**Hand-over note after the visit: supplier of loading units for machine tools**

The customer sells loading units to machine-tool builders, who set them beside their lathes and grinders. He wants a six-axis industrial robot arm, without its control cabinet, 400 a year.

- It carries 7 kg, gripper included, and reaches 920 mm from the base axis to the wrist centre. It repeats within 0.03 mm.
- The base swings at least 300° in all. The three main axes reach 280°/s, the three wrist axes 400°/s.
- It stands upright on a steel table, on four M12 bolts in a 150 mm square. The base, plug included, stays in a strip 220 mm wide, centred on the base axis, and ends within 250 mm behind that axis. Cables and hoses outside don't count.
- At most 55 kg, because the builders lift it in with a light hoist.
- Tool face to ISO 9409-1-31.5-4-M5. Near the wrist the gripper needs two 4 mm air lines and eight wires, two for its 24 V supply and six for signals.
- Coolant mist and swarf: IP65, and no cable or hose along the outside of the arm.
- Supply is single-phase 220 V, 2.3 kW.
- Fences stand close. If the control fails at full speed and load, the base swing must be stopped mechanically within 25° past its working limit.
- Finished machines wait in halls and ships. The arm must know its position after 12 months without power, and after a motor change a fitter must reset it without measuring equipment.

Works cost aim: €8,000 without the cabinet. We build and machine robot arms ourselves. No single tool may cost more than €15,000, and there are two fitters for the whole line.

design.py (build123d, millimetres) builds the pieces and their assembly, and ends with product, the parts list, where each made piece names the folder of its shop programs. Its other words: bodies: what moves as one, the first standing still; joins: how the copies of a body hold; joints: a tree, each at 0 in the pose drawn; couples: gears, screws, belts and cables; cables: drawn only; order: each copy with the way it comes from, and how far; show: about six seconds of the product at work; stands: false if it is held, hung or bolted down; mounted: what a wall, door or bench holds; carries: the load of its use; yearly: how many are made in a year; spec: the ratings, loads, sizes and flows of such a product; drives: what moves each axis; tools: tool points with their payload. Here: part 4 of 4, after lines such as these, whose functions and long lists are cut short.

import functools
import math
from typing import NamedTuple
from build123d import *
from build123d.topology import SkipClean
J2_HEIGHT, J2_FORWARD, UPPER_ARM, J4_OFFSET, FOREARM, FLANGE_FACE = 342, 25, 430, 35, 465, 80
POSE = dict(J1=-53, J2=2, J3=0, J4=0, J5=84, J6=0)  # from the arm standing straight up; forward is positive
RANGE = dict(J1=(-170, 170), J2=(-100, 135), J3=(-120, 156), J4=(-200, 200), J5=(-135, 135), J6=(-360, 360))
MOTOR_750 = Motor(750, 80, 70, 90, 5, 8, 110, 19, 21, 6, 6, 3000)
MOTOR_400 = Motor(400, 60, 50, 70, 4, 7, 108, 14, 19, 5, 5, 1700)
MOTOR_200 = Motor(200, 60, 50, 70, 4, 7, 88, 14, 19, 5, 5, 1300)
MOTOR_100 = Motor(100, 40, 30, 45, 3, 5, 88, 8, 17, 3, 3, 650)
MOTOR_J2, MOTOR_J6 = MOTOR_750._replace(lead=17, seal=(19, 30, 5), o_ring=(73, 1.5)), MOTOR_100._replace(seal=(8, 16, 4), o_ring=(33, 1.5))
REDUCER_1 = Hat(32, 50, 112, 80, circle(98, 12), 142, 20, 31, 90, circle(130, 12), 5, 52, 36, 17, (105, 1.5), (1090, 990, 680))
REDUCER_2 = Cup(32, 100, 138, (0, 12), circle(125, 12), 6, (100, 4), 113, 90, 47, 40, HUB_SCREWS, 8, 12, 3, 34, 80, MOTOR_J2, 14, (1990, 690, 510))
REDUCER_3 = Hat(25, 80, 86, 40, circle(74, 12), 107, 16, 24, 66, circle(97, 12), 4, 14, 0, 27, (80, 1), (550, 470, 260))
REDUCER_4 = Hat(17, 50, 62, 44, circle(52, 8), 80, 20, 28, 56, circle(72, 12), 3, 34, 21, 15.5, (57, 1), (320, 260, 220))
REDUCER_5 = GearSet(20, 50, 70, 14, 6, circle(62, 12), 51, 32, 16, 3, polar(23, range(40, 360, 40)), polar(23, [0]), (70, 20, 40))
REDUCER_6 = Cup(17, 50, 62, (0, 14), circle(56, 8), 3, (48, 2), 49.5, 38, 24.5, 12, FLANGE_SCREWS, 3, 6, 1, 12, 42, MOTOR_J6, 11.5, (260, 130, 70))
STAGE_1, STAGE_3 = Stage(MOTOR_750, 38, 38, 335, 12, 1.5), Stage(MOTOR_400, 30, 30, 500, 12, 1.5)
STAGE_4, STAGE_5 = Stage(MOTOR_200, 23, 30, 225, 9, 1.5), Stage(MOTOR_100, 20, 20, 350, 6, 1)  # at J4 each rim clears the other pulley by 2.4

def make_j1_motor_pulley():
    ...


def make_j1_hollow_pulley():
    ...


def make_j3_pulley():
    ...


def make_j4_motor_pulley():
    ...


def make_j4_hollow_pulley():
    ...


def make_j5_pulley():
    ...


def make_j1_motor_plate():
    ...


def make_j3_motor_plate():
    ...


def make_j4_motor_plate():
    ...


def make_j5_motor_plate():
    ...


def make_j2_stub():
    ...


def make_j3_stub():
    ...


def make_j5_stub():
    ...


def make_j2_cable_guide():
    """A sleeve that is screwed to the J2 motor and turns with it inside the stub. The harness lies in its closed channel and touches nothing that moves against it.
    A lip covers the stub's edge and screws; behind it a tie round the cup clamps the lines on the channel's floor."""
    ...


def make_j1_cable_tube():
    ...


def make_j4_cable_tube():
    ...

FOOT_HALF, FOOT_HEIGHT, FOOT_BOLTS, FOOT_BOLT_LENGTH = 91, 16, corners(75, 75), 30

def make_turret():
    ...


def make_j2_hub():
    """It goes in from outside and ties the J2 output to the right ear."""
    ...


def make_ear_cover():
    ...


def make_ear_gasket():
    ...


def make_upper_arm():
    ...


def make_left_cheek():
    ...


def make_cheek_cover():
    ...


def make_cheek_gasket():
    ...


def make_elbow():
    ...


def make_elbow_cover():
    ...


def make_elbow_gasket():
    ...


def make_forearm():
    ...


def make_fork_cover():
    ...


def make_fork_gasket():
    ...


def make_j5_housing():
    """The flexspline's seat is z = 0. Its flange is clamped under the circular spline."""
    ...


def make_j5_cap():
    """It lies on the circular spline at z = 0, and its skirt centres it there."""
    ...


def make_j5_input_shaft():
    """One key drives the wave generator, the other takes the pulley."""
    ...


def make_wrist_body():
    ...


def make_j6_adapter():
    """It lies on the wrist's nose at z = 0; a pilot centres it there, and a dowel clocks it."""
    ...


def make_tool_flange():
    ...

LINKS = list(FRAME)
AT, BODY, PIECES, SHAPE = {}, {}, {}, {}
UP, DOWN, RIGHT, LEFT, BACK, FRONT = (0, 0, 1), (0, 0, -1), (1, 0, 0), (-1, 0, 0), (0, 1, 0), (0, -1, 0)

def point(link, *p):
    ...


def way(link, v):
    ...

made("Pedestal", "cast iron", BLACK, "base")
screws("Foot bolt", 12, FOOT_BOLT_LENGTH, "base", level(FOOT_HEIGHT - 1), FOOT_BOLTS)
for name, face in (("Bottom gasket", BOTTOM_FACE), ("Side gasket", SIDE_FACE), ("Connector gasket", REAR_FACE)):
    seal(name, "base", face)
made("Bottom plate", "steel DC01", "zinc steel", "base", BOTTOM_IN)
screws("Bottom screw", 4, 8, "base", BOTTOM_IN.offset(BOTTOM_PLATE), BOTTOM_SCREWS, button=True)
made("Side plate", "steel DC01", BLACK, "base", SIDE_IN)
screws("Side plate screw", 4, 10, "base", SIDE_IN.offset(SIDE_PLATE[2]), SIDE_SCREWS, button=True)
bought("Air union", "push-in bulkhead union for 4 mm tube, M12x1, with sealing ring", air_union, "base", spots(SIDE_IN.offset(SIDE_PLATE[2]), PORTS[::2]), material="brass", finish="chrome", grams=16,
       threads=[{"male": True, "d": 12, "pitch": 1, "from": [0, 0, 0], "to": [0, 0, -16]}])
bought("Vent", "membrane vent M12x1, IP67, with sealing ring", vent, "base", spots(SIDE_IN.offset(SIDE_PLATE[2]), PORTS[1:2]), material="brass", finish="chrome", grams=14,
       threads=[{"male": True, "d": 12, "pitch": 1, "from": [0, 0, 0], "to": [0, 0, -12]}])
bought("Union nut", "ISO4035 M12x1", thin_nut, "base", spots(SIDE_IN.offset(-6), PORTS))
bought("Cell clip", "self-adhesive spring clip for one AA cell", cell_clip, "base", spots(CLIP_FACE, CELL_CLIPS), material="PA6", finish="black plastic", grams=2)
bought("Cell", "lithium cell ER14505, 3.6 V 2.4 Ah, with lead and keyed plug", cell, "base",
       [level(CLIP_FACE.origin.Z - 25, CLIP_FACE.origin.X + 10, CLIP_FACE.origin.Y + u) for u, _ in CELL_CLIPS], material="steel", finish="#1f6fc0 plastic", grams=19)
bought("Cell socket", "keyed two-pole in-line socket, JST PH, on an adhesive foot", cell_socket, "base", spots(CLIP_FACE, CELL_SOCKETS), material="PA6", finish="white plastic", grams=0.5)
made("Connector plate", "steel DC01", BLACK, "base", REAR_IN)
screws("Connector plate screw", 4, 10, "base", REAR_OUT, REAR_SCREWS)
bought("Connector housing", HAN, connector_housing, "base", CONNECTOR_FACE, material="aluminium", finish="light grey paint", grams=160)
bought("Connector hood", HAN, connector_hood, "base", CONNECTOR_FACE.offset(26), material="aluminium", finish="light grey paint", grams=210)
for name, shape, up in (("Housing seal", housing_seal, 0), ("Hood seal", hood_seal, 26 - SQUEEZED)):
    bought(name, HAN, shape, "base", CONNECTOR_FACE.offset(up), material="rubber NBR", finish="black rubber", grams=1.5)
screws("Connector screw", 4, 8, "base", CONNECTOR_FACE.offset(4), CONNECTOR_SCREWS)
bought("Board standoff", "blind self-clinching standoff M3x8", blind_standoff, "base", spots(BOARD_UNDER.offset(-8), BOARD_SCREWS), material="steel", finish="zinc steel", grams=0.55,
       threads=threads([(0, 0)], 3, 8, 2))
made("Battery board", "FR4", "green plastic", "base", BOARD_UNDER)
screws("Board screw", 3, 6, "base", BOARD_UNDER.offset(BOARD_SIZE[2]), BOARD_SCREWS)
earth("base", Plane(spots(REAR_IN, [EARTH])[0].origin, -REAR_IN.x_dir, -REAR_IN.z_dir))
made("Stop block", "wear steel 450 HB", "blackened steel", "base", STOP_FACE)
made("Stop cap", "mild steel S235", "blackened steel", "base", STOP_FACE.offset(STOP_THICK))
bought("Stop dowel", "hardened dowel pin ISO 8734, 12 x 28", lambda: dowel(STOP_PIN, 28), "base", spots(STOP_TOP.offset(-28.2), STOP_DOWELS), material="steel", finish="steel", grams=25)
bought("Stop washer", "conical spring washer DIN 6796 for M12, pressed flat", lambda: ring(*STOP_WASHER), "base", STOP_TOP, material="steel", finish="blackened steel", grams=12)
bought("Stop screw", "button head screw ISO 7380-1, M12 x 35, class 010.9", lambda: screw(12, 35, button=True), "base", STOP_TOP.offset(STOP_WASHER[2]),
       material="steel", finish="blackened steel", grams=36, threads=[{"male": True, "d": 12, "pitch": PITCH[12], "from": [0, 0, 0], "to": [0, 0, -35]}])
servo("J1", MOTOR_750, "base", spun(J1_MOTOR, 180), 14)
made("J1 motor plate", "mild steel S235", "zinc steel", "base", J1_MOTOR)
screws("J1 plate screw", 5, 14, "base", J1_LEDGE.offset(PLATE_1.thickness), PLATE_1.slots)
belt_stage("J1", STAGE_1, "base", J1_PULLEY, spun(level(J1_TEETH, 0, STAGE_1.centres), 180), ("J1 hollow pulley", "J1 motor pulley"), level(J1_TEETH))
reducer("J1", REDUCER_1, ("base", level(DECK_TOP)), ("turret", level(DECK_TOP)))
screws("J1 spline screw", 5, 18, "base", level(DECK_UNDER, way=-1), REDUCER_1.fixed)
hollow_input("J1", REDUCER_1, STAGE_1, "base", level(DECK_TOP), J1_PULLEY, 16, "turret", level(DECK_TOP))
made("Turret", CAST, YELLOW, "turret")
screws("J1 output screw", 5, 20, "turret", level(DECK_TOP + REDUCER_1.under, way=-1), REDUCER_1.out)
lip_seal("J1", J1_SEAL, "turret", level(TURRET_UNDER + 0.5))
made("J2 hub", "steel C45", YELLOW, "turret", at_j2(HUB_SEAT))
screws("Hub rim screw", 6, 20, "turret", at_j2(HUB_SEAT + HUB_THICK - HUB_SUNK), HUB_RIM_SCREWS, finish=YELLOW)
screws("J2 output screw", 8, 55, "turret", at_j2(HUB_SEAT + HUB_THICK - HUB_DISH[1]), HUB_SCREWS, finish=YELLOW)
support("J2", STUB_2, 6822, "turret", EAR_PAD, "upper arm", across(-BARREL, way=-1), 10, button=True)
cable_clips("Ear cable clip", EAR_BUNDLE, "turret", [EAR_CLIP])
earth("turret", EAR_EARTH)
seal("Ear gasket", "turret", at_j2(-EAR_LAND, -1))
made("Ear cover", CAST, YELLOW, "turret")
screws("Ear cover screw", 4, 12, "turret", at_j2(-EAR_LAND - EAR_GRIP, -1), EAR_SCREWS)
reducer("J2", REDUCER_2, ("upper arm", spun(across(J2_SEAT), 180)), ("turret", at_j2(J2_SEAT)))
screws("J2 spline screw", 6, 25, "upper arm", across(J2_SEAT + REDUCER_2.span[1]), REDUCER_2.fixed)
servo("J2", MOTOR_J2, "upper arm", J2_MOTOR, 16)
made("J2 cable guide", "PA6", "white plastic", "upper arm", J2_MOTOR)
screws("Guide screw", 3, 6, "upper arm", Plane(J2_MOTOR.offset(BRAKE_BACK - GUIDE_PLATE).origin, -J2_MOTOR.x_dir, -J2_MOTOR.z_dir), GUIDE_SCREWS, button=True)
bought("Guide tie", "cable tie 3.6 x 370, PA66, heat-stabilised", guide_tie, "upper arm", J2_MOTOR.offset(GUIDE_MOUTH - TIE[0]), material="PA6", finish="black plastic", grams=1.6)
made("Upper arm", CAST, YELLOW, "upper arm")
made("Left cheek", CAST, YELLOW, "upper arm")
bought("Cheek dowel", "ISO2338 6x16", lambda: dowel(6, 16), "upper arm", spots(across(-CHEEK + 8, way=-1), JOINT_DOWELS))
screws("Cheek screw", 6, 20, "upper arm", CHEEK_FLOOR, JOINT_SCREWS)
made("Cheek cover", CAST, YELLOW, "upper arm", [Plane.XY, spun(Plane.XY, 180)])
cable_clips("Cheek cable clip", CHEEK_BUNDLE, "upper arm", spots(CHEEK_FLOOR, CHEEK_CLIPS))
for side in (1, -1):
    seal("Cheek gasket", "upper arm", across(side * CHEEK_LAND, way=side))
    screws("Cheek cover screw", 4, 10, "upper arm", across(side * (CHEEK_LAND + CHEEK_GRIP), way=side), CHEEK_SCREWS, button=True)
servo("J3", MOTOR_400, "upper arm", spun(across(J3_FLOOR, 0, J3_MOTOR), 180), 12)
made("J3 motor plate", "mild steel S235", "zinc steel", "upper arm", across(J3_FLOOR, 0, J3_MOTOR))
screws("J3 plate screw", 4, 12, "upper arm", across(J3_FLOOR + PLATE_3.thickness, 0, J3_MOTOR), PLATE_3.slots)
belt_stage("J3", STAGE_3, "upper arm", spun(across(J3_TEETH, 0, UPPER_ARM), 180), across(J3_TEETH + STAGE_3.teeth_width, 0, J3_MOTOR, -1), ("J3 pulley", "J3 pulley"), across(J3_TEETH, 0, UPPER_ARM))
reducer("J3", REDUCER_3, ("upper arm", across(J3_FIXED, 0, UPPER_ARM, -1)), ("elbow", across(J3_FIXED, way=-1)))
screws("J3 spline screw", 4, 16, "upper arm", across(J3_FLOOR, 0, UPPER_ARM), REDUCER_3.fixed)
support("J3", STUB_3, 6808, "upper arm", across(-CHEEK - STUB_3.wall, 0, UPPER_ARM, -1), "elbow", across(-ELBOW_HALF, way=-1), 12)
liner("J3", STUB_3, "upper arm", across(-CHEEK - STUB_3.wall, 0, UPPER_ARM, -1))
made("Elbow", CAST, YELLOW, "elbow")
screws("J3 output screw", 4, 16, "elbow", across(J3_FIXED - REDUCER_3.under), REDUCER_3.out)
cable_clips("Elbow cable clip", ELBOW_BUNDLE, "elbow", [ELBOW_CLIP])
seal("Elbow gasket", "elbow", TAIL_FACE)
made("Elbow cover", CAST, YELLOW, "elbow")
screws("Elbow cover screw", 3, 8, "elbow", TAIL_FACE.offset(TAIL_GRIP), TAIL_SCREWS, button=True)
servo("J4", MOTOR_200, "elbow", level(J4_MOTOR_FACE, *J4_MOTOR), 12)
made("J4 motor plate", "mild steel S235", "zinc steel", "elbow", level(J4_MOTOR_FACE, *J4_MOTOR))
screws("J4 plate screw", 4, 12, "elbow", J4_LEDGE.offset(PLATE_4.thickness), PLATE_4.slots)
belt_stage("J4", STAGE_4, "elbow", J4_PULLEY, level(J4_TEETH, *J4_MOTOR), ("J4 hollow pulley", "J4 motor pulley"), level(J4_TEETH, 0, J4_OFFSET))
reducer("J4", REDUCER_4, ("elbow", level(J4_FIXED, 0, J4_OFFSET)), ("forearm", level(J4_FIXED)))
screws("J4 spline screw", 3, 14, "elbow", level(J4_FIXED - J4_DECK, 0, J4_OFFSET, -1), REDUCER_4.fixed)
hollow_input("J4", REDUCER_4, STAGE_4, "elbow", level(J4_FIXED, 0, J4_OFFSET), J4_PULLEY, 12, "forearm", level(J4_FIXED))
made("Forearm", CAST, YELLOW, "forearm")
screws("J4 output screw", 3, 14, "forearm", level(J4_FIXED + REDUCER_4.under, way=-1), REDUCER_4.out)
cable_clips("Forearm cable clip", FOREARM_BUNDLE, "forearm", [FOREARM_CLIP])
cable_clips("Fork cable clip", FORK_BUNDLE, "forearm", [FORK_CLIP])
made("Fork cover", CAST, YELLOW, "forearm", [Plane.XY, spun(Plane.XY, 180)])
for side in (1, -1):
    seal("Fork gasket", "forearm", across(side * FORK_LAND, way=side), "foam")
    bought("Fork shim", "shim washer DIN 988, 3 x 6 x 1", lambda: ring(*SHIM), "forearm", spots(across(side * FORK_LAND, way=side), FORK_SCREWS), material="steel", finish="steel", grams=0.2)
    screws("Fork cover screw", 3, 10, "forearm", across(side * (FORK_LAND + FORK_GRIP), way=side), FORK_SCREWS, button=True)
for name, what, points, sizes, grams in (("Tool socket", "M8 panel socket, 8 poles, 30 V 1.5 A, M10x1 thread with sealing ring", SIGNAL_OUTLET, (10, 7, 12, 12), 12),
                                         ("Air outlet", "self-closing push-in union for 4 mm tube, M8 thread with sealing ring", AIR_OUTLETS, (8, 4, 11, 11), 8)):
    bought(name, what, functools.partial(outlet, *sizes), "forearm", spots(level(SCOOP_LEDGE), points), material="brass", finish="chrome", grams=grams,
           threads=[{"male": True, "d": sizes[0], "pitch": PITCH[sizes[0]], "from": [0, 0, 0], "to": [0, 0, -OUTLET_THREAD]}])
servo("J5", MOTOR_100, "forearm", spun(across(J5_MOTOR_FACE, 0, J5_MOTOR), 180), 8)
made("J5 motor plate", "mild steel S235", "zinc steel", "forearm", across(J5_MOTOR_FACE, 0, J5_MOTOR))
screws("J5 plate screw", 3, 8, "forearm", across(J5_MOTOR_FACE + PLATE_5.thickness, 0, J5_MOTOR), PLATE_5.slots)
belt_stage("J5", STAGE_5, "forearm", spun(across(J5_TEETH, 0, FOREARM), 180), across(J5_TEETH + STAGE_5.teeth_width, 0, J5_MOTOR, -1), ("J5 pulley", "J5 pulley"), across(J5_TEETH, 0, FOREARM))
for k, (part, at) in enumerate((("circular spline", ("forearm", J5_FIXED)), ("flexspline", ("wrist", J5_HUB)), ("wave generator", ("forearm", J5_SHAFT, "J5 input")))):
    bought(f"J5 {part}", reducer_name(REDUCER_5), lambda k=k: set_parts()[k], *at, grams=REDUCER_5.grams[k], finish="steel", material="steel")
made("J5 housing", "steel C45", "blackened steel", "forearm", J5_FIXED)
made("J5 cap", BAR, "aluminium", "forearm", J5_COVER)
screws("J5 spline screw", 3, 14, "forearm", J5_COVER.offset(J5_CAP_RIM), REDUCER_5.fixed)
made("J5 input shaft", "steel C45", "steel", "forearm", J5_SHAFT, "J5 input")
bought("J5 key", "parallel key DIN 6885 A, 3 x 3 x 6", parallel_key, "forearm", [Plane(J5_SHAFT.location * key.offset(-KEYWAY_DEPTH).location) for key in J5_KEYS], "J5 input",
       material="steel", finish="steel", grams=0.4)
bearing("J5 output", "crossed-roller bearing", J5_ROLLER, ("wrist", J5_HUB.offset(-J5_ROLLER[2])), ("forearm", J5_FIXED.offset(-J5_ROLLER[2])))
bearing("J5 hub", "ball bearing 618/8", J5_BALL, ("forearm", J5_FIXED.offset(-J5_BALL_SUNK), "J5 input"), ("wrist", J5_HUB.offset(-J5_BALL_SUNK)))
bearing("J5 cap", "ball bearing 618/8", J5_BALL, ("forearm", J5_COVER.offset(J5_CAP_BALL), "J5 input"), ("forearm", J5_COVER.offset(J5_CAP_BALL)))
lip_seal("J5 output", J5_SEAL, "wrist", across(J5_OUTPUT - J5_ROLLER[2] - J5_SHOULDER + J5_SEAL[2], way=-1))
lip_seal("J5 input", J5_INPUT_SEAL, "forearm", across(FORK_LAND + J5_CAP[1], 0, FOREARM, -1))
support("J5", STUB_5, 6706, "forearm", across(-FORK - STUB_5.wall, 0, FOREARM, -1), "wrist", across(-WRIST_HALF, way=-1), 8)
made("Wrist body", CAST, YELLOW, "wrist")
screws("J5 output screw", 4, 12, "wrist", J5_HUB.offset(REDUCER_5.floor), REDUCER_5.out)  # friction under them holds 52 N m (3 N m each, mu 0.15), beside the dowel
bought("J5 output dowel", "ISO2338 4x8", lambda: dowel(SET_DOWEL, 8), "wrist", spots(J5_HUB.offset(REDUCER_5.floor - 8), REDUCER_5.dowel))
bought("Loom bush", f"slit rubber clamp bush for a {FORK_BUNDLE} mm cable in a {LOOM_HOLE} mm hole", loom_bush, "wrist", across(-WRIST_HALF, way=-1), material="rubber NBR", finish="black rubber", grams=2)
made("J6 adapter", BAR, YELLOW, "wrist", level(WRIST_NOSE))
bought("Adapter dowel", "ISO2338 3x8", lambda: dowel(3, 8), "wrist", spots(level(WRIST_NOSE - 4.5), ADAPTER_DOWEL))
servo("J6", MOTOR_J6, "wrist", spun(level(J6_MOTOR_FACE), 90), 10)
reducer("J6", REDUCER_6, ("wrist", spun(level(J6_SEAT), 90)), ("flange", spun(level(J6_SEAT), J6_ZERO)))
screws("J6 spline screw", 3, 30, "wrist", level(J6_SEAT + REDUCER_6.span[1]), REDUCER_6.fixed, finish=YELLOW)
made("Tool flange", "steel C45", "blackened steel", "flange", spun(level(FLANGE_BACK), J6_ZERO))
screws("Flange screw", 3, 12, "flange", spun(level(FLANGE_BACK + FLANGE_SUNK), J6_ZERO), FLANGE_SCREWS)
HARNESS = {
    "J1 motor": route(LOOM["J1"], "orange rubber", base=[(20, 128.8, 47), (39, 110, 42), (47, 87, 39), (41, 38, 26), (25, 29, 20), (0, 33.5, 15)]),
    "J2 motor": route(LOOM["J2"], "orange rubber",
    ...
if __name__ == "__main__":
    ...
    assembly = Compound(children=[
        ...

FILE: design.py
        AT["J1 motor brake"][0] * SHAPE["J1 motor brake"](),  # J1 motor brake-1
        AT["J1 motor encoder"][0] * SHAPE["J1 motor encoder"](),  # J1 motor encoder-1
        AT["J1 motor rotor"][0] * SHAPE["J1 motor rotor"](),  # J1 motor rotor-1
        *[at * piece for piece in [SHAPE["J1 motor screw"]()] for at in AT["J1 motor screw"]],  # J1 motor screw
        AT["J1 motor plate"][0] * make_j1_motor_plate(),  # J1 motor plate-1
        *[at * piece for piece in [SHAPE["J1 plate screw"]()] for at in AT["J1 plate screw"]],  # J1 plate screw
        AT["J1 hollow pulley"][0] * make_j1_hollow_pulley(),  # J1 hollow pulley-1
        AT["J1 motor pulley"][0] * make_j1_motor_pulley(),  # J1 motor pulley-1
        AT["J1 belt"][0] * SHAPE["J1 belt"](),  # J1 belt-1
        AT["J1 set screw"][0] * SHAPE["J1 set screw"](),  # J1 set screw-1
        AT["J1 circular spline"][0] * SHAPE["J1 circular spline"](),  # J1 circular spline-1
        AT["J1 flexspline"][0] * SHAPE["J1 flexspline"](),  # J1 flexspline-1
        AT["J1 wave generator"][0] * SHAPE["J1 wave generator"](),  # J1 wave generator-1
        AT["J1 reducer seal"][0] * SHAPE["J1 reducer seal"](),  # J1 reducer seal-1
        AT["J1 O-ring"][0] * SHAPE["J1 O-ring"](),  # J1 O-ring-1
        *[at * piece for piece in [SHAPE["J1 spline screw"]()] for at in AT["J1 spline screw"]],  # J1 spline screw
        *[at * piece for piece in [SHAPE["J1 pulley screw"]()] for at in AT["J1 pulley screw"]],  # J1 pulley screw
        AT["J1 cable tube"][0] * make_j1_cable_tube(),  # J1 cable tube-1
        *[at * piece for piece in [SHAPE["J1 tube screw"]()] for at in AT["J1 tube screw"]],  # J1 tube screw
        AT["Turret"][0] * make_turret(),  # Turret-1
        *[at * piece for piece in [SHAPE["J1 output screw"]()] for at in AT["J1 output screw"]],  # J1 output screw
        AT["J1 lip seal"][0] * SHAPE["J1 lip seal"](),  # J1 lip seal-1
        AT["J2 hub"][0] * make_j2_hub(),  # J2 hub-1
        *[at * piece for piece in [SHAPE["Hub rim screw"]()] for at in AT["Hub rim screw"]],  # Hub rim screw
        *[at * piece for piece in [SHAPE["J2 output screw"]()] for at in AT["J2 output screw"]],  # J2 output screw
        AT["J2 stub"][0] * make_j2_stub(),  # J2 stub-1
        *[at * piece for piece in [SHAPE["J2 stub screw"]()] for at in AT["J2 stub screw"]],  # J2 stub screw
        AT["J2 bearing inner ring"][0] * SHAPE["J2 bearing inner ring"](),  # J2 bearing inner ring-1
        AT["J2 bearing outer ring"][0] * SHAPE["J2 bearing outer ring"](),  # J2 bearing outer ring-1
        AT["J2 lip seal"][0] * SHAPE["J2 lip seal"](),  # J2 lip seal-1
        AT["Ear cable clip"][0] * SHAPE["Ear cable clip"](),  # Ear cable clip-1
        *[at * piece for piece in [SHAPE["Clip screw"]()] for at in AT["Clip screw"]],  # Clip screw
        AT["Ear gasket"][0] * make_ear_gasket(),  # Ear gasket-1
        AT["Ear cover"][0] * make_ear_cover(),  # Ear cover-1
        *[at * piece for piece in [SHAPE["Ear cover screw"]()] for at in AT["Ear cover screw"]],  # Ear cover screw
        AT["J2 circular spline"][0] * SHAPE["J2 circular spline"](),  # J2 circular spline-1
        AT["J2 flexspline"][0] * SHAPE["J2 flexspline"](),  # J2 flexspline-1
        AT["J2 wave generator"][0] * SHAPE["J2 wave generator"](),  # J2 wave generator-1
        AT["J2 reducer seal"][0] * SHAPE["J2 reducer seal"](),  # J2 reducer seal-1
        AT["J2 shaft screw"][0] * SHAPE["J2 shaft screw"](),  # J2 shaft screw-1
        *[at * piece for piece in [SHAPE["J2 spline screw"]()] for at in AT["J2 spline screw"]],  # J2 spline screw
        AT["J2 motor stator"][0] * SHAPE["J2 motor stator"](),  # J2 motor stator-1
        AT["J2 motor brake"][0] * SHAPE["J2 motor brake"](),  # J2 motor brake-1
        AT["J2 motor encoder"][0] * SHAPE["J2 motor encoder"](),  # J2 motor encoder-1
        AT["J2 motor rotor"][0] * SHAPE["J2 motor rotor"](),  # J2 motor rotor-1
        AT["J2 motor seal"][0] * SHAPE["J2 motor seal"](),  # J2 motor seal-1
        AT["J2 motor O-ring"][0] * SHAPE["J2 motor O-ring"](),  # J2 motor O-ring-1
        *[at * piece for piece in [SHAPE["J2 motor screw"]()] for at in AT["J2 motor screw"]],  # J2 motor screw
        AT["J2 cable guide"][0] * make_j2_cable_guide(),  # J2 cable guide-1
        *[at * piece for piece in [SHAPE["Guide screw"]()] for at in AT["Guide screw"]],  # Guide screw
        AT["Guide tie"][0] * SHAPE["Guide tie"](),  # Guide tie-1
        AT["Upper arm"][0] * make_upper_arm(),  # Upper arm-1
        AT["Left cheek"][0] * make_left_cheek(),  # Left cheek-1
        *[at * piece for piece in [SHAPE["Cheek dowel"]()] for at in AT["Cheek dowel"]],  # Cheek dowel
        *[at * piece for piece in [SHAPE["Cheek screw"]()] for at in AT["Cheek screw"]],  # Cheek screw
        *[at * piece for piece in [make_cheek_cover()] for at in AT["Cheek cover"]],  # Cheek cover
        AT["Cheek cable clip"][0] * SHAPE["Cheek cable clip"](),  # Cheek cable clip-1
        *[at * piece for piece in [make_cheek_gasket()] for at in AT["Cheek gasket"]],  # Cheek gasket
        *[at * piece for piece in [SHAPE["Cheek cover screw"]()] for at in AT["Cheek cover screw"]],  # Cheek cover screw
        AT["J3 motor stator"][0] * SHAPE["J3 motor stator"](),  # J3 motor stator-1
        AT["J3 motor brake"][0] * SHAPE["J3 motor brake"](),  # J3 motor brake-1
        AT["J3 motor encoder"][0] * SHAPE["J3 motor encoder"](),  # J3 motor encoder-1
        AT["J3 motor rotor"][0] * SHAPE["J3 motor rotor"](),  # J3 motor rotor-1
        *[at * piece for piece in [SHAPE["J3 motor screw"]()] for at in AT["J3 motor screw"]],  # J3 motor screw
        AT["J3 motor plate"][0] * make_j3_motor_plate(),  # J3 motor plate-1
        *[at * piece for piece in [SHAPE["J3 plate screw"]()] for at in AT["J3 plate screw"]],  # J3 plate screw
        *[at * piece for piece in [make_j3_pulley()] for at in AT["J3 pulley"]],  # J3 pulley
        AT["J3 belt"][0] * SHAPE["J3 belt"](),  # J3 belt-1
        *[at * piece for piece in [SHAPE["J3 set screw"]()] for at in AT["J3 set screw"]],  # J3 set screw
        AT["J3 circular spline"][0] * SHAPE["J3 circular spline"](),  # J3 circular spline-1
        AT["J3 flexspline"][0] * SHAPE["J3 flexspline"](),  # J3 flexspline-1
        AT["J3 wave generator"][0] * SHAPE["J3 wave generator"](),  # J3 wave generator-1
        AT["J3 reducer seal"][0] * SHAPE["J3 reducer seal"](),  # J3 reducer seal-1
        AT["J3 O-ring"][0] * SHAPE["J3 O-ring"](),  # J3 O-ring-1
        *[at * piece for piece in [SHAPE["J3 spline screw"]()] for at in AT["J3 spline screw"]],  # J3 spline screw
        AT["J3 stub"][0] * make_j3_stub(),  # J3 stub-1
        *[at * piece for piece in [SHAPE["J3 stub screw"]()] for at in AT["J3 stub screw"]],  # J3 stub screw
        AT["J3 bearing inner ring"][0] * SHAPE["J3 bearing inner ring"](),  # J3 bearing inner ring-1
        AT["J3 bearing outer ring"][0] * SHAPE["J3 bearing outer ring"](),  # J3 bearing outer ring-1
        AT["J3 lip seal"][0] * SHAPE["J3 lip seal"](),  # J3 lip seal-1
        AT["J3 cable bush"][0] * SHAPE["J3 cable bush"](),  # J3 cable bush-1
        AT["Elbow"][0] * make_elbow(),  # Elbow-1
        *[at * piece for piece in [SHAPE["J3 output screw"]()] for at in AT["J3 output screw"]],  # J3 output screw
        AT["Elbow cable clip"][0] * SHAPE["Elbow cable clip"](),  # Elbow cable clip-1
        AT["Elbow gasket"][0] * make_elbow_gasket(),  # Elbow gasket-1
        AT["Elbow cover"][0] * make_elbow_cover(),  # Elbow cover-1
        *[at * piece for piece in [SHAPE["Elbow cover screw"]()] for at in AT["Elbow cover screw"]],  # Elbow cover screw
        AT["J4 motor stator"][0] * SHAPE["J4 motor stator"](),  # J4 motor stator-1
        AT["J4 motor brake"][0] * SHAPE["J4 motor brake"](),  # J4 motor brake-1
        AT["J4 motor encoder"][0] * SHAPE["J4 motor encoder"](),  # J4 motor encoder-1
        AT["J4 motor rotor"][0] * SHAPE["J4 motor rotor"](),  # J4 motor rotor-1
        *[at * piece for piece in [SHAPE["J4 motor screw"]()] for at in AT["J4 motor screw"]],  # J4 motor screw
        AT["J4 motor plate"][0] * make_j4_motor_plate(),  # J4 motor plate-1
        *[at * piece for piece in [SHAPE["J4 plate screw"]()] for at in AT["J4 plate screw"]],  # J4 plate screw
        AT["J4 hollow pulley"][0] * make_j4_hollow_pulley(),  # J4 hollow pulley-1
        AT["J4 motor pulley"][0] * make_j4_motor_pulley(),  # J4 motor pulley-1
        AT["J4 belt"][0] * SHAPE["J4 belt"](),  # J4 belt-1
        AT["J4 set screw"][0] * SHAPE["J4 set screw"](),  # J4 set screw-1
        AT["J4 circular spline"][0] * SHAPE["J4 circular spline"](),  # J4 circular spline-1
        AT["J4 flexspline"][0] * SHAPE["J4 flexspline"](),  # J4 flexspline-1
        AT["J4 wave generator"][0] * SHAPE["J4 wave generator"](),  # J4 wave generator-1
        AT["J4 reducer seal"][0] * SHAPE["J4 reducer seal"](),  # J4 reducer seal-1
        AT["J4 O-ring"][0] * SHAPE["J4 O-ring"](),  # J4 O-ring-1
        *[at * piece for piece in [SHAPE["J4 spline screw"]()] for at in AT["J4 spline screw"]],  # J4 spline screw
        *[at * piece for piece in [SHAPE["J4 pulley screw"]()] for at in AT["J4 pulley screw"]],  # J4 pulley screw
        AT["J4 cable tube"][0] * make_j4_cable_tube(),  # J4 cable tube-1
        *[at * piece for piece in [SHAPE["J4 tube screw"]()] for at in AT["J4 tube screw"]],  # J4 tube screw
        AT["Forearm"][0] * make_forearm(),  # Forearm-1
        *[at * piece for piece in [SHAPE["J4 output screw"]()] for at in AT["J4 output screw"]],  # J4 output screw
        AT["Forearm cable clip"][0] * SHAPE["Forearm cable clip"](),  # Forearm cable clip-1
        AT["Fork cable clip"][0] * SHAPE["Fork cable clip"](),  # Fork cable clip-1
        *[at * piece for piece in [make_fork_cover()] for at in AT["Fork cover"]],  # Fork cover
        *[at * piece for piece in [make_fork_gasket()] for at in AT["Fork gasket"]],  # Fork gasket
        *[at * piece for piece in [SHAPE["Fork shim"]()] for at in AT["Fork shim"]],  # Fork shim
        *[at * piece for piece in [SHAPE["Fork cover screw"]()] for at in AT["Fork cover screw"]],  # Fork cover screw
        AT["Tool socket"][0] * SHAPE["Tool socket"](),  # Tool socket-1
        *[at * piece for piece in [SHAPE["Air outlet"]()] for at in AT["Air outlet"]],  # Air outlet
        AT["J5 motor stator"][0] * SHAPE["J5 motor stator"](),  # J5 motor stator-1
        AT["J5 motor brake"][0] * SHAPE["J5 motor brake"](),  # J5 motor brake-1
        AT["J5 motor encoder"][0] * SHAPE["J5 motor encoder"](),  # J5 motor encoder-1
        AT["J5 motor rotor"][0] * SHAPE["J5 motor rotor"](),  # J5 motor rotor-1
        *[at * piece for piece in [SHAPE["J5 motor screw"]()] for at in AT["J5 motor screw"]],  # J5 motor screw
        AT["J5 motor plate"][0] * make_j5_motor_plate(),  # J5 motor plate-1
        *[at * piece for piece in [SHAPE["J5 plate screw"]()] for at in AT["J5 plate screw"]],  # J5 plate screw
        *[at * piece for piece in [make_j5_pulley()] for at in AT["J5 pulley"]],  # J5 pulley
        AT["J5 belt"][0] * SHAPE["J5 belt"](),  # J5 belt-1
        *[at * piece for piece in [SHAPE["J5 set screw"]()] for at in AT["J5 set screw"]],  # J5 set screw
        AT["J5 circular spline"][0] * SHAPE["J5 circular spline"](),  # J5 circular spline-1
        AT["J5 flexspline"][0] * SHAPE["J5 flexspline"](),  # J5 flexspline-1
        AT["J5 wave generator"][0] * SHAPE["J5 wave generator"](),  # J5 wave generator-1
        AT["J5 housing"][0] * make_j5_housing(),  # J5 housing-1
        AT["J5 cap"][0] * make_j5_cap(),  # J5 cap-1
        AT["J5 input shaft"][0] * make_j5_input_shaft(),  # J5 input shaft-1
        *[at * piece for piece in [SHAPE["J5 key"]()] for at in AT["J5 key"]],  # J5 key
        AT["J5 output bearing inner ring"][0] * SHAPE["J5 output bearing inner ring"](),  # J5 output bearing inner ring-1
        AT["J5 output bearing outer ring"][0] * SHAPE["J5 output bearing outer ring"](),  # J5 output bearing outer ring-1
        AT["J5 hub bearing inner ring"][0] * SHAPE["J5 hub bearing inner ring"](),  # J5 hub bearing inner ring-1
        AT["J5 hub bearing outer ring"][0] * SHAPE["J5 hub bearing outer ring"](),  # J5 hub bearing outer ring-1
        AT["J5 cap bearing inner ring"][0] * SHAPE["J5 cap bearing inner ring"](),  # J5 cap bearing inner ring-1
        AT["J5 cap bearing outer ring"][0] * SHAPE["J5 cap bearing outer ring"](),  # J5 cap bearing outer ring-1
        AT["J5 output lip seal"][0] * SHAPE["J5 output lip seal"](),  # J5 output lip seal-1
        AT["J5 input lip seal"][0] * SHAPE["J5 input lip seal"](),  # J5 input lip seal-1
        *[at * piece for piece in [SHAPE["J5 spline screw"]()] for at in AT["J5 spline screw"]],  # J5 spline screw
        AT["J5 stub"][0] * make_j5_stub(),  # J5 stub-1
        *[at * piece for piece in [SHAPE["J5 stub screw"]()] for at in AT["J5 stub screw"]],  # J5 stub screw
        AT["J5 bearing inner ring"][0] * SHAPE["J5 bearing inner ring"](),  # J5 bearing inner ring-1
        AT["J5 bearing outer ring"][0] * SHAPE["J5 bearing outer ring"](),  # J5 bearing outer ring-1
        AT["J5 lip seal"][0] * SHAPE["J5 lip seal"](),  # J5 lip seal-1
        AT["Wrist body"][0] * make_wrist_body(),  # Wrist body-1
        *[at * piece for piece in [SHAPE["J5 output screw"]()] for at in AT["J5 output screw"]],  # J5 output screw
        AT["J5 output dowel"][0] * SHAPE["J5 output dowel"](),  # J5 output dowel-1
        AT["Loom bush"][0] * SHAPE["Loom bush"](),  # Loom bush-1
        AT["J6 adapter"][0] * make_j6_adapter(),  # J6 adapter-1
        AT["Adapter dowel"][0] * SHAPE["Adapter dowel"](),  # Adapter dowel-1
        AT["J6 motor stator"][0] * SHAPE["J6 motor stator"](),  # J6 motor stator-1
        AT["J6 motor brake"][0] * SHAPE["J6 motor brake"](),  # J6 motor brake-1
        AT["J6 motor encoder"][0] * SHAPE["J6 motor encoder"](),  # J6 motor encoder-1
        AT["J6 motor rotor"][0] * SHAPE["J6 motor rotor"](),  # J6 motor rotor-1
        AT["J6 motor seal"][0] * SHAPE["J6 motor seal"](),  # J6 motor seal-1
        AT["J6 motor O-ring"][0] * SHAPE["J6 motor O-ring"](),  # J6 motor O-ring-1
        *[at * piece for piece in [SHAPE["J6 motor screw"]()] for at in AT["J6 motor screw"]],  # J6 motor screw
        AT["J6 circular spline"][0] * SHAPE["J6 circular spline"](),  # J6 circular spline-1
        AT["J6 flexspline"][0] * SHAPE["J6 flexspline"](),  # J6 flexspline-1
        AT["J6 wave generator"][0] * SHAPE["J6 wave generator"](),  # J6 wave generator-1
        AT["J6 reducer seal"][0] * SHAPE["J6 reducer seal"](),  # J6 reducer seal-1
        AT["J6 shaft screw"][0] * SHAPE["J6 shaft screw"](),  # J6 shaft screw-1
        *[at * piece for piece in [SHAPE["J6 spline screw"]()] for at in AT["J6 spline screw"]],  # J6 spline screw
        AT["Tool flange"][0] * make_tool_flange(),  # Tool flange-1
        *[at * piece for piece in [SHAPE["Flange screw"]()] for at in AT["Flange screw"]],  # Flange screw
    ])

# ---------------------------------------------------------------- axes and drives
EFFICIENCY, MOTOR_RPM = 0.78, 3000
# At top speed the wave generators turn at 2330, 4670, 5200, 4080, 4710 and 6000 rpm; on grease their sizes allow 4800, 4800, 5600, 7300, 6500 and 7300.
# The speed of J1 and the peak torque of J2 are limits set in their drives, for the sake of the J1 stop and of the J2 hub's screws.
AXES = {  # axis: its direction, motor, reducer, belt stage, the reducer's rated and peak torque, speed
    "J1": (UP, MOTOR_750, REDUCER_1, STAGE_1, 99, 281, 280), "J2": (RIGHT, MOTOR_J2, REDUCER_2, None, 178, 395, 280),
    "J3": (RIGHT, MOTOR_400, REDUCER_3, STAGE_3, 82, 178, 390), "J4": (UP, MOTOR_200, REDUCER_4, STAGE_4, 21, 44, 490),
    "J5": (RIGHT, MOTOR_100, REDUCER_5, STAGE_5, 17, 39, 565), "J6": (UP, MOTOR_J6, REDUCER_6, None, 11, 23, 720)}
joints, couples, drives = [], [], []
for (axis, (along, motor, unit, stage, rated, peak, speed)), parent, child in zip(AXES.items(), LINKS, LINKS[1:]):
    carrier, line = child if axis == "J2" else parent, dict(type="hinge", axis=way(child, along))
    joints.append(dict(name=axis, on=parent, moves=child, at=point(child, 0, 0, 0), range=[end - POSE[axis] for end in RANGE[axis]], **line))
    joints.append(dict(name=f"{axis} rotor", on=carrier, moves=f"{axis} rotor", at=list(AT[f"{axis} motor rotor"][0].position), **line))
    couples.append(dict(follows=f"{axis} input" if stage else f"{axis} rotor", drive=axis, ratio=unit.ratio if axis == "J2" else -unit.ratio,
                        between=[f"{axis} wave generator-1", f"{axis} flexspline-1"], unit=True))
    if stage:
        wheels = [next(c for c in BODY[f"{axis} {body}"] if "pulley-" in c) for body in ("rotor", "input")]
        joints.append(dict(name=f"{axis} input", on=carrier, moves=f"{axis} input", at=list(AT[f"{axis} wave generator"][0].position), **line))
        couples.append(dict(follows=f"{axis} rotor", drive=f"{axis} input", between=wheels, belt=f"{axis} belt-1"))
    torque = motor.watts / (MOTOR_RPM * math.pi / 30) * unit.ratio * (stage.driven / stage.driver if stage else 1) * EFFICIENCY
    drives.append(dict(joint=axis, by=[f"{axis} motor stator-1", f"{axis} motor rotor-1"], rated=round(min(torque, rated)), peak=round(min(3 * torque, peak)), speed=speed, brake=True))


# ---------------------------------------------------------------- order of assembly
def copies(*names):
    return [copy for name in names for copy in ([name] if name[0] == "@" or name[-2] == "-" else [f"{name}-{k + 1}" for k in range(len(AT[name]))])]


def put(names, link=None, side=None, travel=60):
    step = {"put": copies(*names) if isinstance(names, list) else copies(names)}
    return {**step, "from": way(link, side), "travel": travel} if link else step


def put_along(name, link, *moves):
    return {"put": copies(name), "path": [way(link, move) for move in moves]}


def group(name, *steps):
    return {"group": name, "steps": list(steps)}


def unit_of(axis, kind):
    parts = {"motor": ("motor stator", "motor brake", "motor encoder", "motor rotor", "motor seal"), "reducer": ("circular spline", "flexspline", "wave generator", "reducer seal"),
             "bearing": ("bearing inner ring", "bearing outer ring")}
    return [f"{axis} {part}" for part in parts[kind] if f"{axis} {part}" in AT]


def keyed(axis, pulley_copy, screw_copy, link, side):
    """A pulley goes on its key, and its set screw goes in between two teeth."""
    at = AT[f"{axis} set screw"][int(screw_copy[-1]) - 1]
    return [put(pulley_copy, link, side, 30), {"put": [screw_copy], "from": list(Plane(at).z_dir), "travel": 25}]


def motor_group(axis, link, side, pulley_copy):
    back = tuple(-c for c in side)
    return group(f"{axis} drive", put(unit_of(axis, "motor")), put(f"{axis} motor plate", link, side, 30), put(f"{axis} motor screw", link, back, 30),
                 *keyed(axis, pulley_copy, f"{axis} set screw-1", link, side))


def belt_on(axis):
    return {"put": [f"{axis} belt-1"], "in_place": "threaded"}


def both_sides(link, *names):
    """The first half of each piece's copies goes on from the right, the second from the left."""
    return [{"put": copies(name)[k * len(AT[name]) // 2:(k + 1) * len(AT[name]) // 2], "from": way(link, side), "travel": 30} for k, side in enumerate((RIGHT, LEFT)) for name in names]


def hollow_unit(axis, link):
    return group(f"{axis} reducer", put(unit_of(axis, "reducer")), put(f"{axis} cable tube", link, UP, 90), put(f"{axis} tube screw", link, UP, 20), put(f"{axis} O-ring", link, DOWN, 50))


order = [
    put("Pedestal"), put("Stop dowel", "base", UP), put("Stop block", "base", UP), put("Stop cap", "base", UP), put("Stop washer", "base", UP), put("Stop screw", "base", UP),
    group("turret", put("Turret"), hollow_unit("J1", "turret"), put("@J1 reducer", "turret", DOWN, 80), put("J1 output screw", "turret", DOWN), put("J1 lip seal", "turret", DOWN)),
    put("@turret", "base", UP, 70), put("J1 spline screw", "base", DOWN, 170), put("J1 hollow pulley", "base", DOWN, 150), put("J1 pulley screw", "base", DOWN, 150),
    put("J1 belt", "base", DOWN, 150), motor_group("J1", "base", UP, "J1 motor pulley-1"), put("@J1 drive", "base", DOWN, 150), put("J1 plate screw", "base", DOWN, 140),
    group("upper arm", put("Upper arm"), put(unit_of("J2", "reducer"), "upper arm", RIGHT, 70), put("J2 spline screw", "upper arm", RIGHT, 70),
          put("J2 motor O-ring", "upper arm", LEFT, 80), put(unit_of("J2", "bearing"), "upper arm", LEFT, 40), put("J2 lip seal", "upper arm", LEFT, 30), put("Cheek dowel", "upper arm", LEFT, 30),
          motor_group("J3", "upper arm", RIGHT, "J3 pulley-2"), put("@J3 drive", "upper arm", RIGHT, 140), put("J3 plate screw", "upper arm", RIGHT)),

    put("@upper arm", "upper arm", UP, 170), put("J2 stub", "turret", LEFT, 80), put("J2 stub screw", "turret", LEFT),
    put(unit_of("J2", "motor"), "turret", LEFT, 140), put("J2 motor screw", "turret", LEFT, 130), put("J2 shaft screw", "turret", RIGHT, 120),
    put("J2 hub", "turret", RIGHT, 70), put("J2 output screw", "turret", RIGHT, 80), put("Hub rim screw", "turret", RIGHT),
    group("elbow", put("Elbow"), put(unit_of("J3", "reducer"), "elbow", RIGHT), put("J3 output screw", "elbow", RIGHT), put("J3 O-ring", "elbow", RIGHT),
          put(unit_of("J3", "bearing"), "elbow", LEFT, 30), put("J3 lip seal", "elbow", LEFT, 30),
          group("forearm", put("Forearm"), put(["Tool socket", "Air outlet"], "forearm", UP, 240),
                group("wrist", put("Wrist body"), put("J5 output lip seal", "forearm", RIGHT, 20), put(unit_of("J5 hub", "bearing"), "forearm", RIGHT, 20), put("Adapter dowel", "wrist", UP, 20),
                      put(unit_of("J5", "bearing"), "forearm", LEFT, 20), put("J5 lip seal", "forearm", LEFT, 20)),
                put("@wrist", "forearm", UP, 110), put("J5 stub", "forearm", LEFT), put("J5 stub screw", "forearm", LEFT),
                group("J5 housing", put("J5 housing"), put(unit_of("J5 output", "bearing"), "forearm", LEFT, 20)), put("@J5 housing", "forearm", RIGHT),
                put("J5 output dowel", "forearm", RIGHT), put("J5 flexspline", "forearm", RIGHT), put("J5 output screw", "forearm", RIGHT), put("J5 circular spline", "forearm", RIGHT),
                group("J5 input", put("J5 input shaft"), put("J5 key-1", "forearm", FRONT, 8), put("J5 wave generator", "forearm", RIGHT, 30)), put("@J5 input", "forearm", RIGHT),
                group("J5 cap", put("J5 cap"), put(unit_of("J5 cap", "bearing"), "forearm", LEFT, 20), put("J5 input lip seal", "forearm", RIGHT, 20)), put("@J5 cap", "forearm", RIGHT),
                put("J5 spline screw", "forearm", RIGHT), put("J5 key-2", "forearm", FRONT, 8),
                group("J6 drive", put("J6 adapter"), put("J6 motor O-ring", "wrist", DOWN, 20), put(unit_of("J6", "motor"), "wrist", DOWN, 30), put("J6 motor screw", "wrist", DOWN, 30)),
                put("@J6 drive", "wrist", UP, 110), put(unit_of("J6", "reducer"), "wrist", UP, 30), put("J6 spline screw", "wrist", UP), put("J6 shaft screw", "wrist", UP, 40),
                put("Tool flange", "wrist", UP, 20), put("Flange screw", "wrist", UP, 30),
                put("Loom bush", "forearm", LEFT, 30), *keyed("J5", "J5 pulley-1", "J5 set screw-2", "forearm", RIGHT),
                motor_group("J5", "forearm", RIGHT, "J5 pulley-2"), put("@J5 drive", "forearm", RIGHT, 110), belt_on("J5"), put("J5 plate screw", "forearm", RIGHT),
                put(["Forearm cable clip", "Fork cable clip"], "forearm", LEFT), put(["Clip screw-4", "Clip screw-5"], "forearm", LEFT),
                hollow_unit("J4", "forearm"), put("@J4 reducer", "forearm", DOWN), put("J4 output screw", "forearm", DOWN)),
          put("@forearm", "elbow", UP, 70), put("J4 spline screw", "elbow", DOWN, 130), put("J4 hollow pulley", "elbow", DOWN, 120), put("J4 pulley screw", "elbow", DOWN, 120),
          put("J4 belt", "elbow", DOWN, 120), motor_group("J4", "elbow", UP, "J4 motor pulley-1"), put_along("@J4 drive", "elbow", (0, 10.5, -30), (0, 0, -95)),
          put("J4 plate screw", "elbow", DOWN, 110), put_along("Elbow cable clip", "elbow", (15, -8, -15), (0, 0, -65)), put("Clip screw-3", "elbow", DOWN, 80),
          put("Elbow gasket", "elbow", DOWN, 30), put("Elbow cover", "elbow", DOWN, 30), put("Elbow cover screw", "elbow", DOWN, 30)),
    put("@elbow", "upper arm", LEFT, 170), put("J3 spline screw", "upper arm", RIGHT), *keyed("J3", "J3 pulley-1", "J3 set screw-2", "upper arm", RIGHT), belt_on("J3"),
    put("Left cheek", "upper arm", LEFT, 40), put("Cheek screw", "upper arm", LEFT), put("J3 stub", "upper arm", LEFT), put("J3 stub screw", "upper arm", LEFT),
    put(["J3 cable bush", "Cheek cable clip"], "upper arm", LEFT), put("Clip screw-2", "upper arm", LEFT),
    put("J2 cable guide", "turret", LEFT, 90), put("Guide screw", "turret", LEFT, 30), {"put": copies("Guide tie"), "in_place": "tied"},
    put_along("Ear cable clip", "turret", (-6, 0, 2), (-60, 0, 0)), put("Earth terminal-2", "turret", LEFT), put(["Clip screw-1", "Earth screw-2"], "turret", LEFT),
    group("side plate", put("Side plate"), put(["Air union", "Vent"], "base", LEFT, 30), put("Union nut", "base", RIGHT, 30), put(["Cell clip", "Cell socket"], "base", RIGHT, 30), put("Cell", "base", UP, 60)),
    put("Side gasket", "base", LEFT, 20), put("@side plate", "base", LEFT, 40), put("Side plate screw", "base", LEFT, 30),
    group("connector plate", put("Connector plate"), put("Board standoff", "base", BACK, 20), put("Battery board", "base", FRONT, 20), put("Board screw", "base", FRONT, 20),
          put("Earth terminal-1", "base", FRONT, 20), put("Earth screw-1", "base", FRONT, 20), put(["Housing seal", "Connector housing", "Hood seal", "Connector hood"], "base", BACK, 30), put("Connector screw", "base", BACK, 80)),
    put("Connector gasket", "base", BACK, 20), put("@connector plate", "base", BACK, 40), put("Connector plate screw", "base", BACK, 30),
    put("Bottom gasket", "base", DOWN, 20), put("Bottom plate", "base", DOWN, 20), put("Bottom screw", "base", DOWN, 20),
    put("Ear gasket", "turret", LEFT, 40), put("Ear cover", "turret", LEFT, 40), put("Ear cover screw", "turret", LEFT, 40),
    *both_sides("upper arm", "Cheek gasket", "Cheek cover", "Cheek cover screw"), *both_sides("forearm", "Fork gasket", "Fork shim", "Fork cover", "Fork cover screw"),
    *(put_along(bolt, "base", (0, 0, 40), (2 * x, 0, 0)) for bolt, (x, y) in zip(copies("Foot bolt"), FOOT_BOLTS))]


def pose(seconds, *angles):
    return {"move": {axis: angle - POSE[axis] for axis, angle in zip(AXES, angles)}, "seconds": seconds}


product = {
    "name": "Six-axis industrial robot arm, 7 kg, 920 mm",
    "yearly": 400,
    "pieces": PIECES,
    "bodies": BODY,
    # Screws are class 12.9 (button heads 10.9). In aluminium they are tightened only as class 8.8 (M3 1.3, M4 3, M5 6, M6 10 N m), and the circles that carry
    # the joints have 1.8 to 2 d of thread, which strips at about twice that preload; the twelve screws of the J5 spline have 1.5 d, and hold 120 N m.
    # All go in with thread locker, which also seals the holes that are tapped through; it is not listed screw by screw
    "joins": [
        # the seals' rubber rims are 0.3 over size as sold, and are drawn as fitted
        *([f"{axis} lip seal-1", f"{link}-1", "press"] for axis, link in (
            ("J1", "Turret"), ("J2", "Upper arm"), ("J3", "Elbow"), ("J5", "Wrist body"), ("J5 output", "Wrist body"), ("J5 input", "J5 cap"))),
        # retaining compound holds the bearings, since a press fit in aluminium lets go when the joint is warm
        *([f"{axis} bearing outer ring-1", f"{link}-1", "glue"] for axis, link in (
            ("J2", "Upper arm"), ("J3", "Elbow"), ("J5", "Wrist body"), ("J5 output", "J5 housing"), ("J5 hub", "Wrist body"), ("J5 cap", "J5 cap"))),
        ["J5 output bearing inner ring-1", "Wrist body-1", "glue"],
        *([f"{part}-1", f"{link}-1", "glue"] for part, link in (
            ("J2 stub", "Turret"), ("J2 circular spline", "Upper arm"), ("Left cheek", "Upper arm"), ("J3 stub", "Left cheek"), ("J3 flexspline", "Elbow"), ("J4 flexspline", "Forearm"),
            ("J5 housing", "Forearm"), ("J5 circular spline", "J5 housing"), ("J5 cap", "J5 circular spline"), ("J5 stub", "Forearm"),
            ("J6 adapter", "Wrist body"), ("J6 circular spline", "J6 adapter"), ("J2 flexspline", "J2 hub"), ("J6 flexspline", "Tool flange"))),
        ["J3 cable bush-1", "J3 stub-1", "snap"], ["Loom bush-1", "Wrist body-1", "press"],
        *([pin, f"{link}-1", "press"] for name, link in (("Cheek dowel", "Upper arm"), ("Stop dowel", "Pedestal"), ("J5 output dowel", "Wrist body"), ("Adapter dowel", "Wrist body"))
          for pin in copies(name)),
        ["Guide tie-1", "J2 cable guide-1", "tie"],
        *([standoff, "Connector plate-1", "press"] for standoff in copies("Board standoff")),  # clinched; the undercut is left off
        *([clip, "Side plate-1", "glue"] for clip in copies("Cell clip", "Cell socket")),  # by their own adhesive feet
        *([held, clip, "clamp"] for held, clip in zip(copies("Cell"), copies("Cell clip")))],
    "joints": joints,
    "couples": couples,
    "drives": drives,
    "tools": [{"on": "Tool flange-1", "at": point("flange", 0, 0, FLANGE_FACE), "payload_kg": 7}],
    # Supply: the controller's cabinet (single-phase 220 V, 2.3 kW) holds the six servo drives and feeds the arm through the base's connector.
    #   Limits set in the drives themselves, which hold them even when the control fails: J1 280 degrees/s, J2 395 N m at the joint.
    #   The cabinet holds what all six draw together, losses included, to 2.3 kW.
    #   Motor rail: 310 V DC link, switched by each drive. Rated and peak phase current, on 0.75 mm2 cores (J1, J2), 0.5 (J3, J4) and 0.25 (J5, J6):
    #     J1 and J2 750 W, 4.2 and 12.6 A; J3 400 W, 2.6 and 7.8 A; J4 200 W, 1.6 and 4.8 A; J5 and J6 100 W, 1.1 and 3.3 A.
    #   Brake rail: 24 V, 2 A, one output of each drive and a common return; J1 and J2 take 0.4 A, J3 and J4 0.3 A, J5 and J6 0.25 A. Without current the brakes hold.
    #   Encoder rail: 5 V, 0.9 A for all six; each has an RS-485 pair to its drive that also carries the winding's temperature.
    #   Each motor has one loom, "J1 motor" to "J6 motor": loose, fine-stranded, thin-wall ETFE wires with no common jacket, in a braided sleeve that they fill to 70 % at most.
    #     They are U, V, W and earth (600 V; 1.5, 1.3 or 0.95 across), three twisted pairs of 0.14 mm2 for the encoder (data, in a spiral screen, 2 across;
    #     5 V and battery, 1.6 across), and two cores of 0.14 mm2 for the brake (0.8 across). The loom ends in a keyed plug with a cable clamp; the J2 motor has a flying lead.
    #     The two looms and three lines in the J4 tube fill 33 % of its bore.
    #   Connector: the 18 phases take 18 of its 20 power poles. Of its 36 signal poles 31 are taken: six brakes and their common return 7, six RS-485 pairs 12,
    #     the encoders' common 5 V and 0 V on two poles each 4, the tool 8. Earths and screens go to its frame.
    #   Backup rail: 3.6 V from the two cells, through their sockets and the fuses and diodes of the battery board to its six plugs, each behind 220 ohm.
    #     Each loom's battery pair, "J1 battery" to "J6 battery", leaves the sleeve behind the connector for its own plug, and ends on its encoder's BAT+ and BAT-.
    #     It meets neither the 5 V rail nor the connector. With the cabinet off each encoder takes 60 uA at 3.3 V, so 4.8 Ah last 18 months;
    #     each encoder measures its own battery input, and warns its drive under 3.1 V.
    #   Tool rail: 24 V, 1.5 A and six signals from the cabinet's I/O, by "tool signals", eight loose 0.25 mm2 cores in a braided sleeve, to the forearm's socket;
    #     "air 1" and "air 2" carry 6 bar.
    #   Earth: the "earth" lead bonds the connector plate, and "turret earth" the turret; each other link has the earth core of the motor on its bare seat.
    #   The mains breaker and the rails' fuses are in the cabinet. There is no fan: the motors shed their heat through their seats into the castings.
    #   The stop buttons on cabinet and pendant open two channels of the safety board, which cuts the drives' torque and the brake rail.
    "cables": list(HARNESS.values()),
    # Each loom is plugged into its motor as that goes in, and laid toward the base with nothing but crimp contacts on its tail. The tails go through the J5 stub and the
    # J4 tube while the forearm is open, are clipped in the elbow before its cover goes on, and pass the J3 stub, the waist and the J2 stub as each is fitted.
    # The guide slides over them, and their contacts click into the connector last. Cables have no step of their own
    "order": order,
    "show": [pose(1.3, -75, 35, 85, 0, 60, 0), pose(0.6, -75, 50, 85, 0, 45, 90), pose(0.7, -75, 15, 75, 0, 90, 90), pose(1.5, 100, 15, 60, 120, 70, -180),
             pose(0.9, 100, 55, 70, 0, 55, -270), pose(1.4, *POSE.values())],
    "carries": [{"on": ["Tool flange-1"], "newtons": 69}],
    "stands": False,
    "mounted": ["Pedestal-1", *copies("Foot bolt")],
    "spec": {"grams": 50000, "volts": 220, "watts": 2300, "ip": 65, "mates": [["Tool flange-1", "PCD 31.5"]],
             "loads": [{"on": "Tool flange-1", "newtons": 69, "way": [0, 0, -1]}, *({"joint": drive["joint"], "newton_metres": drive["rated"]} for drive in drives)]},
}
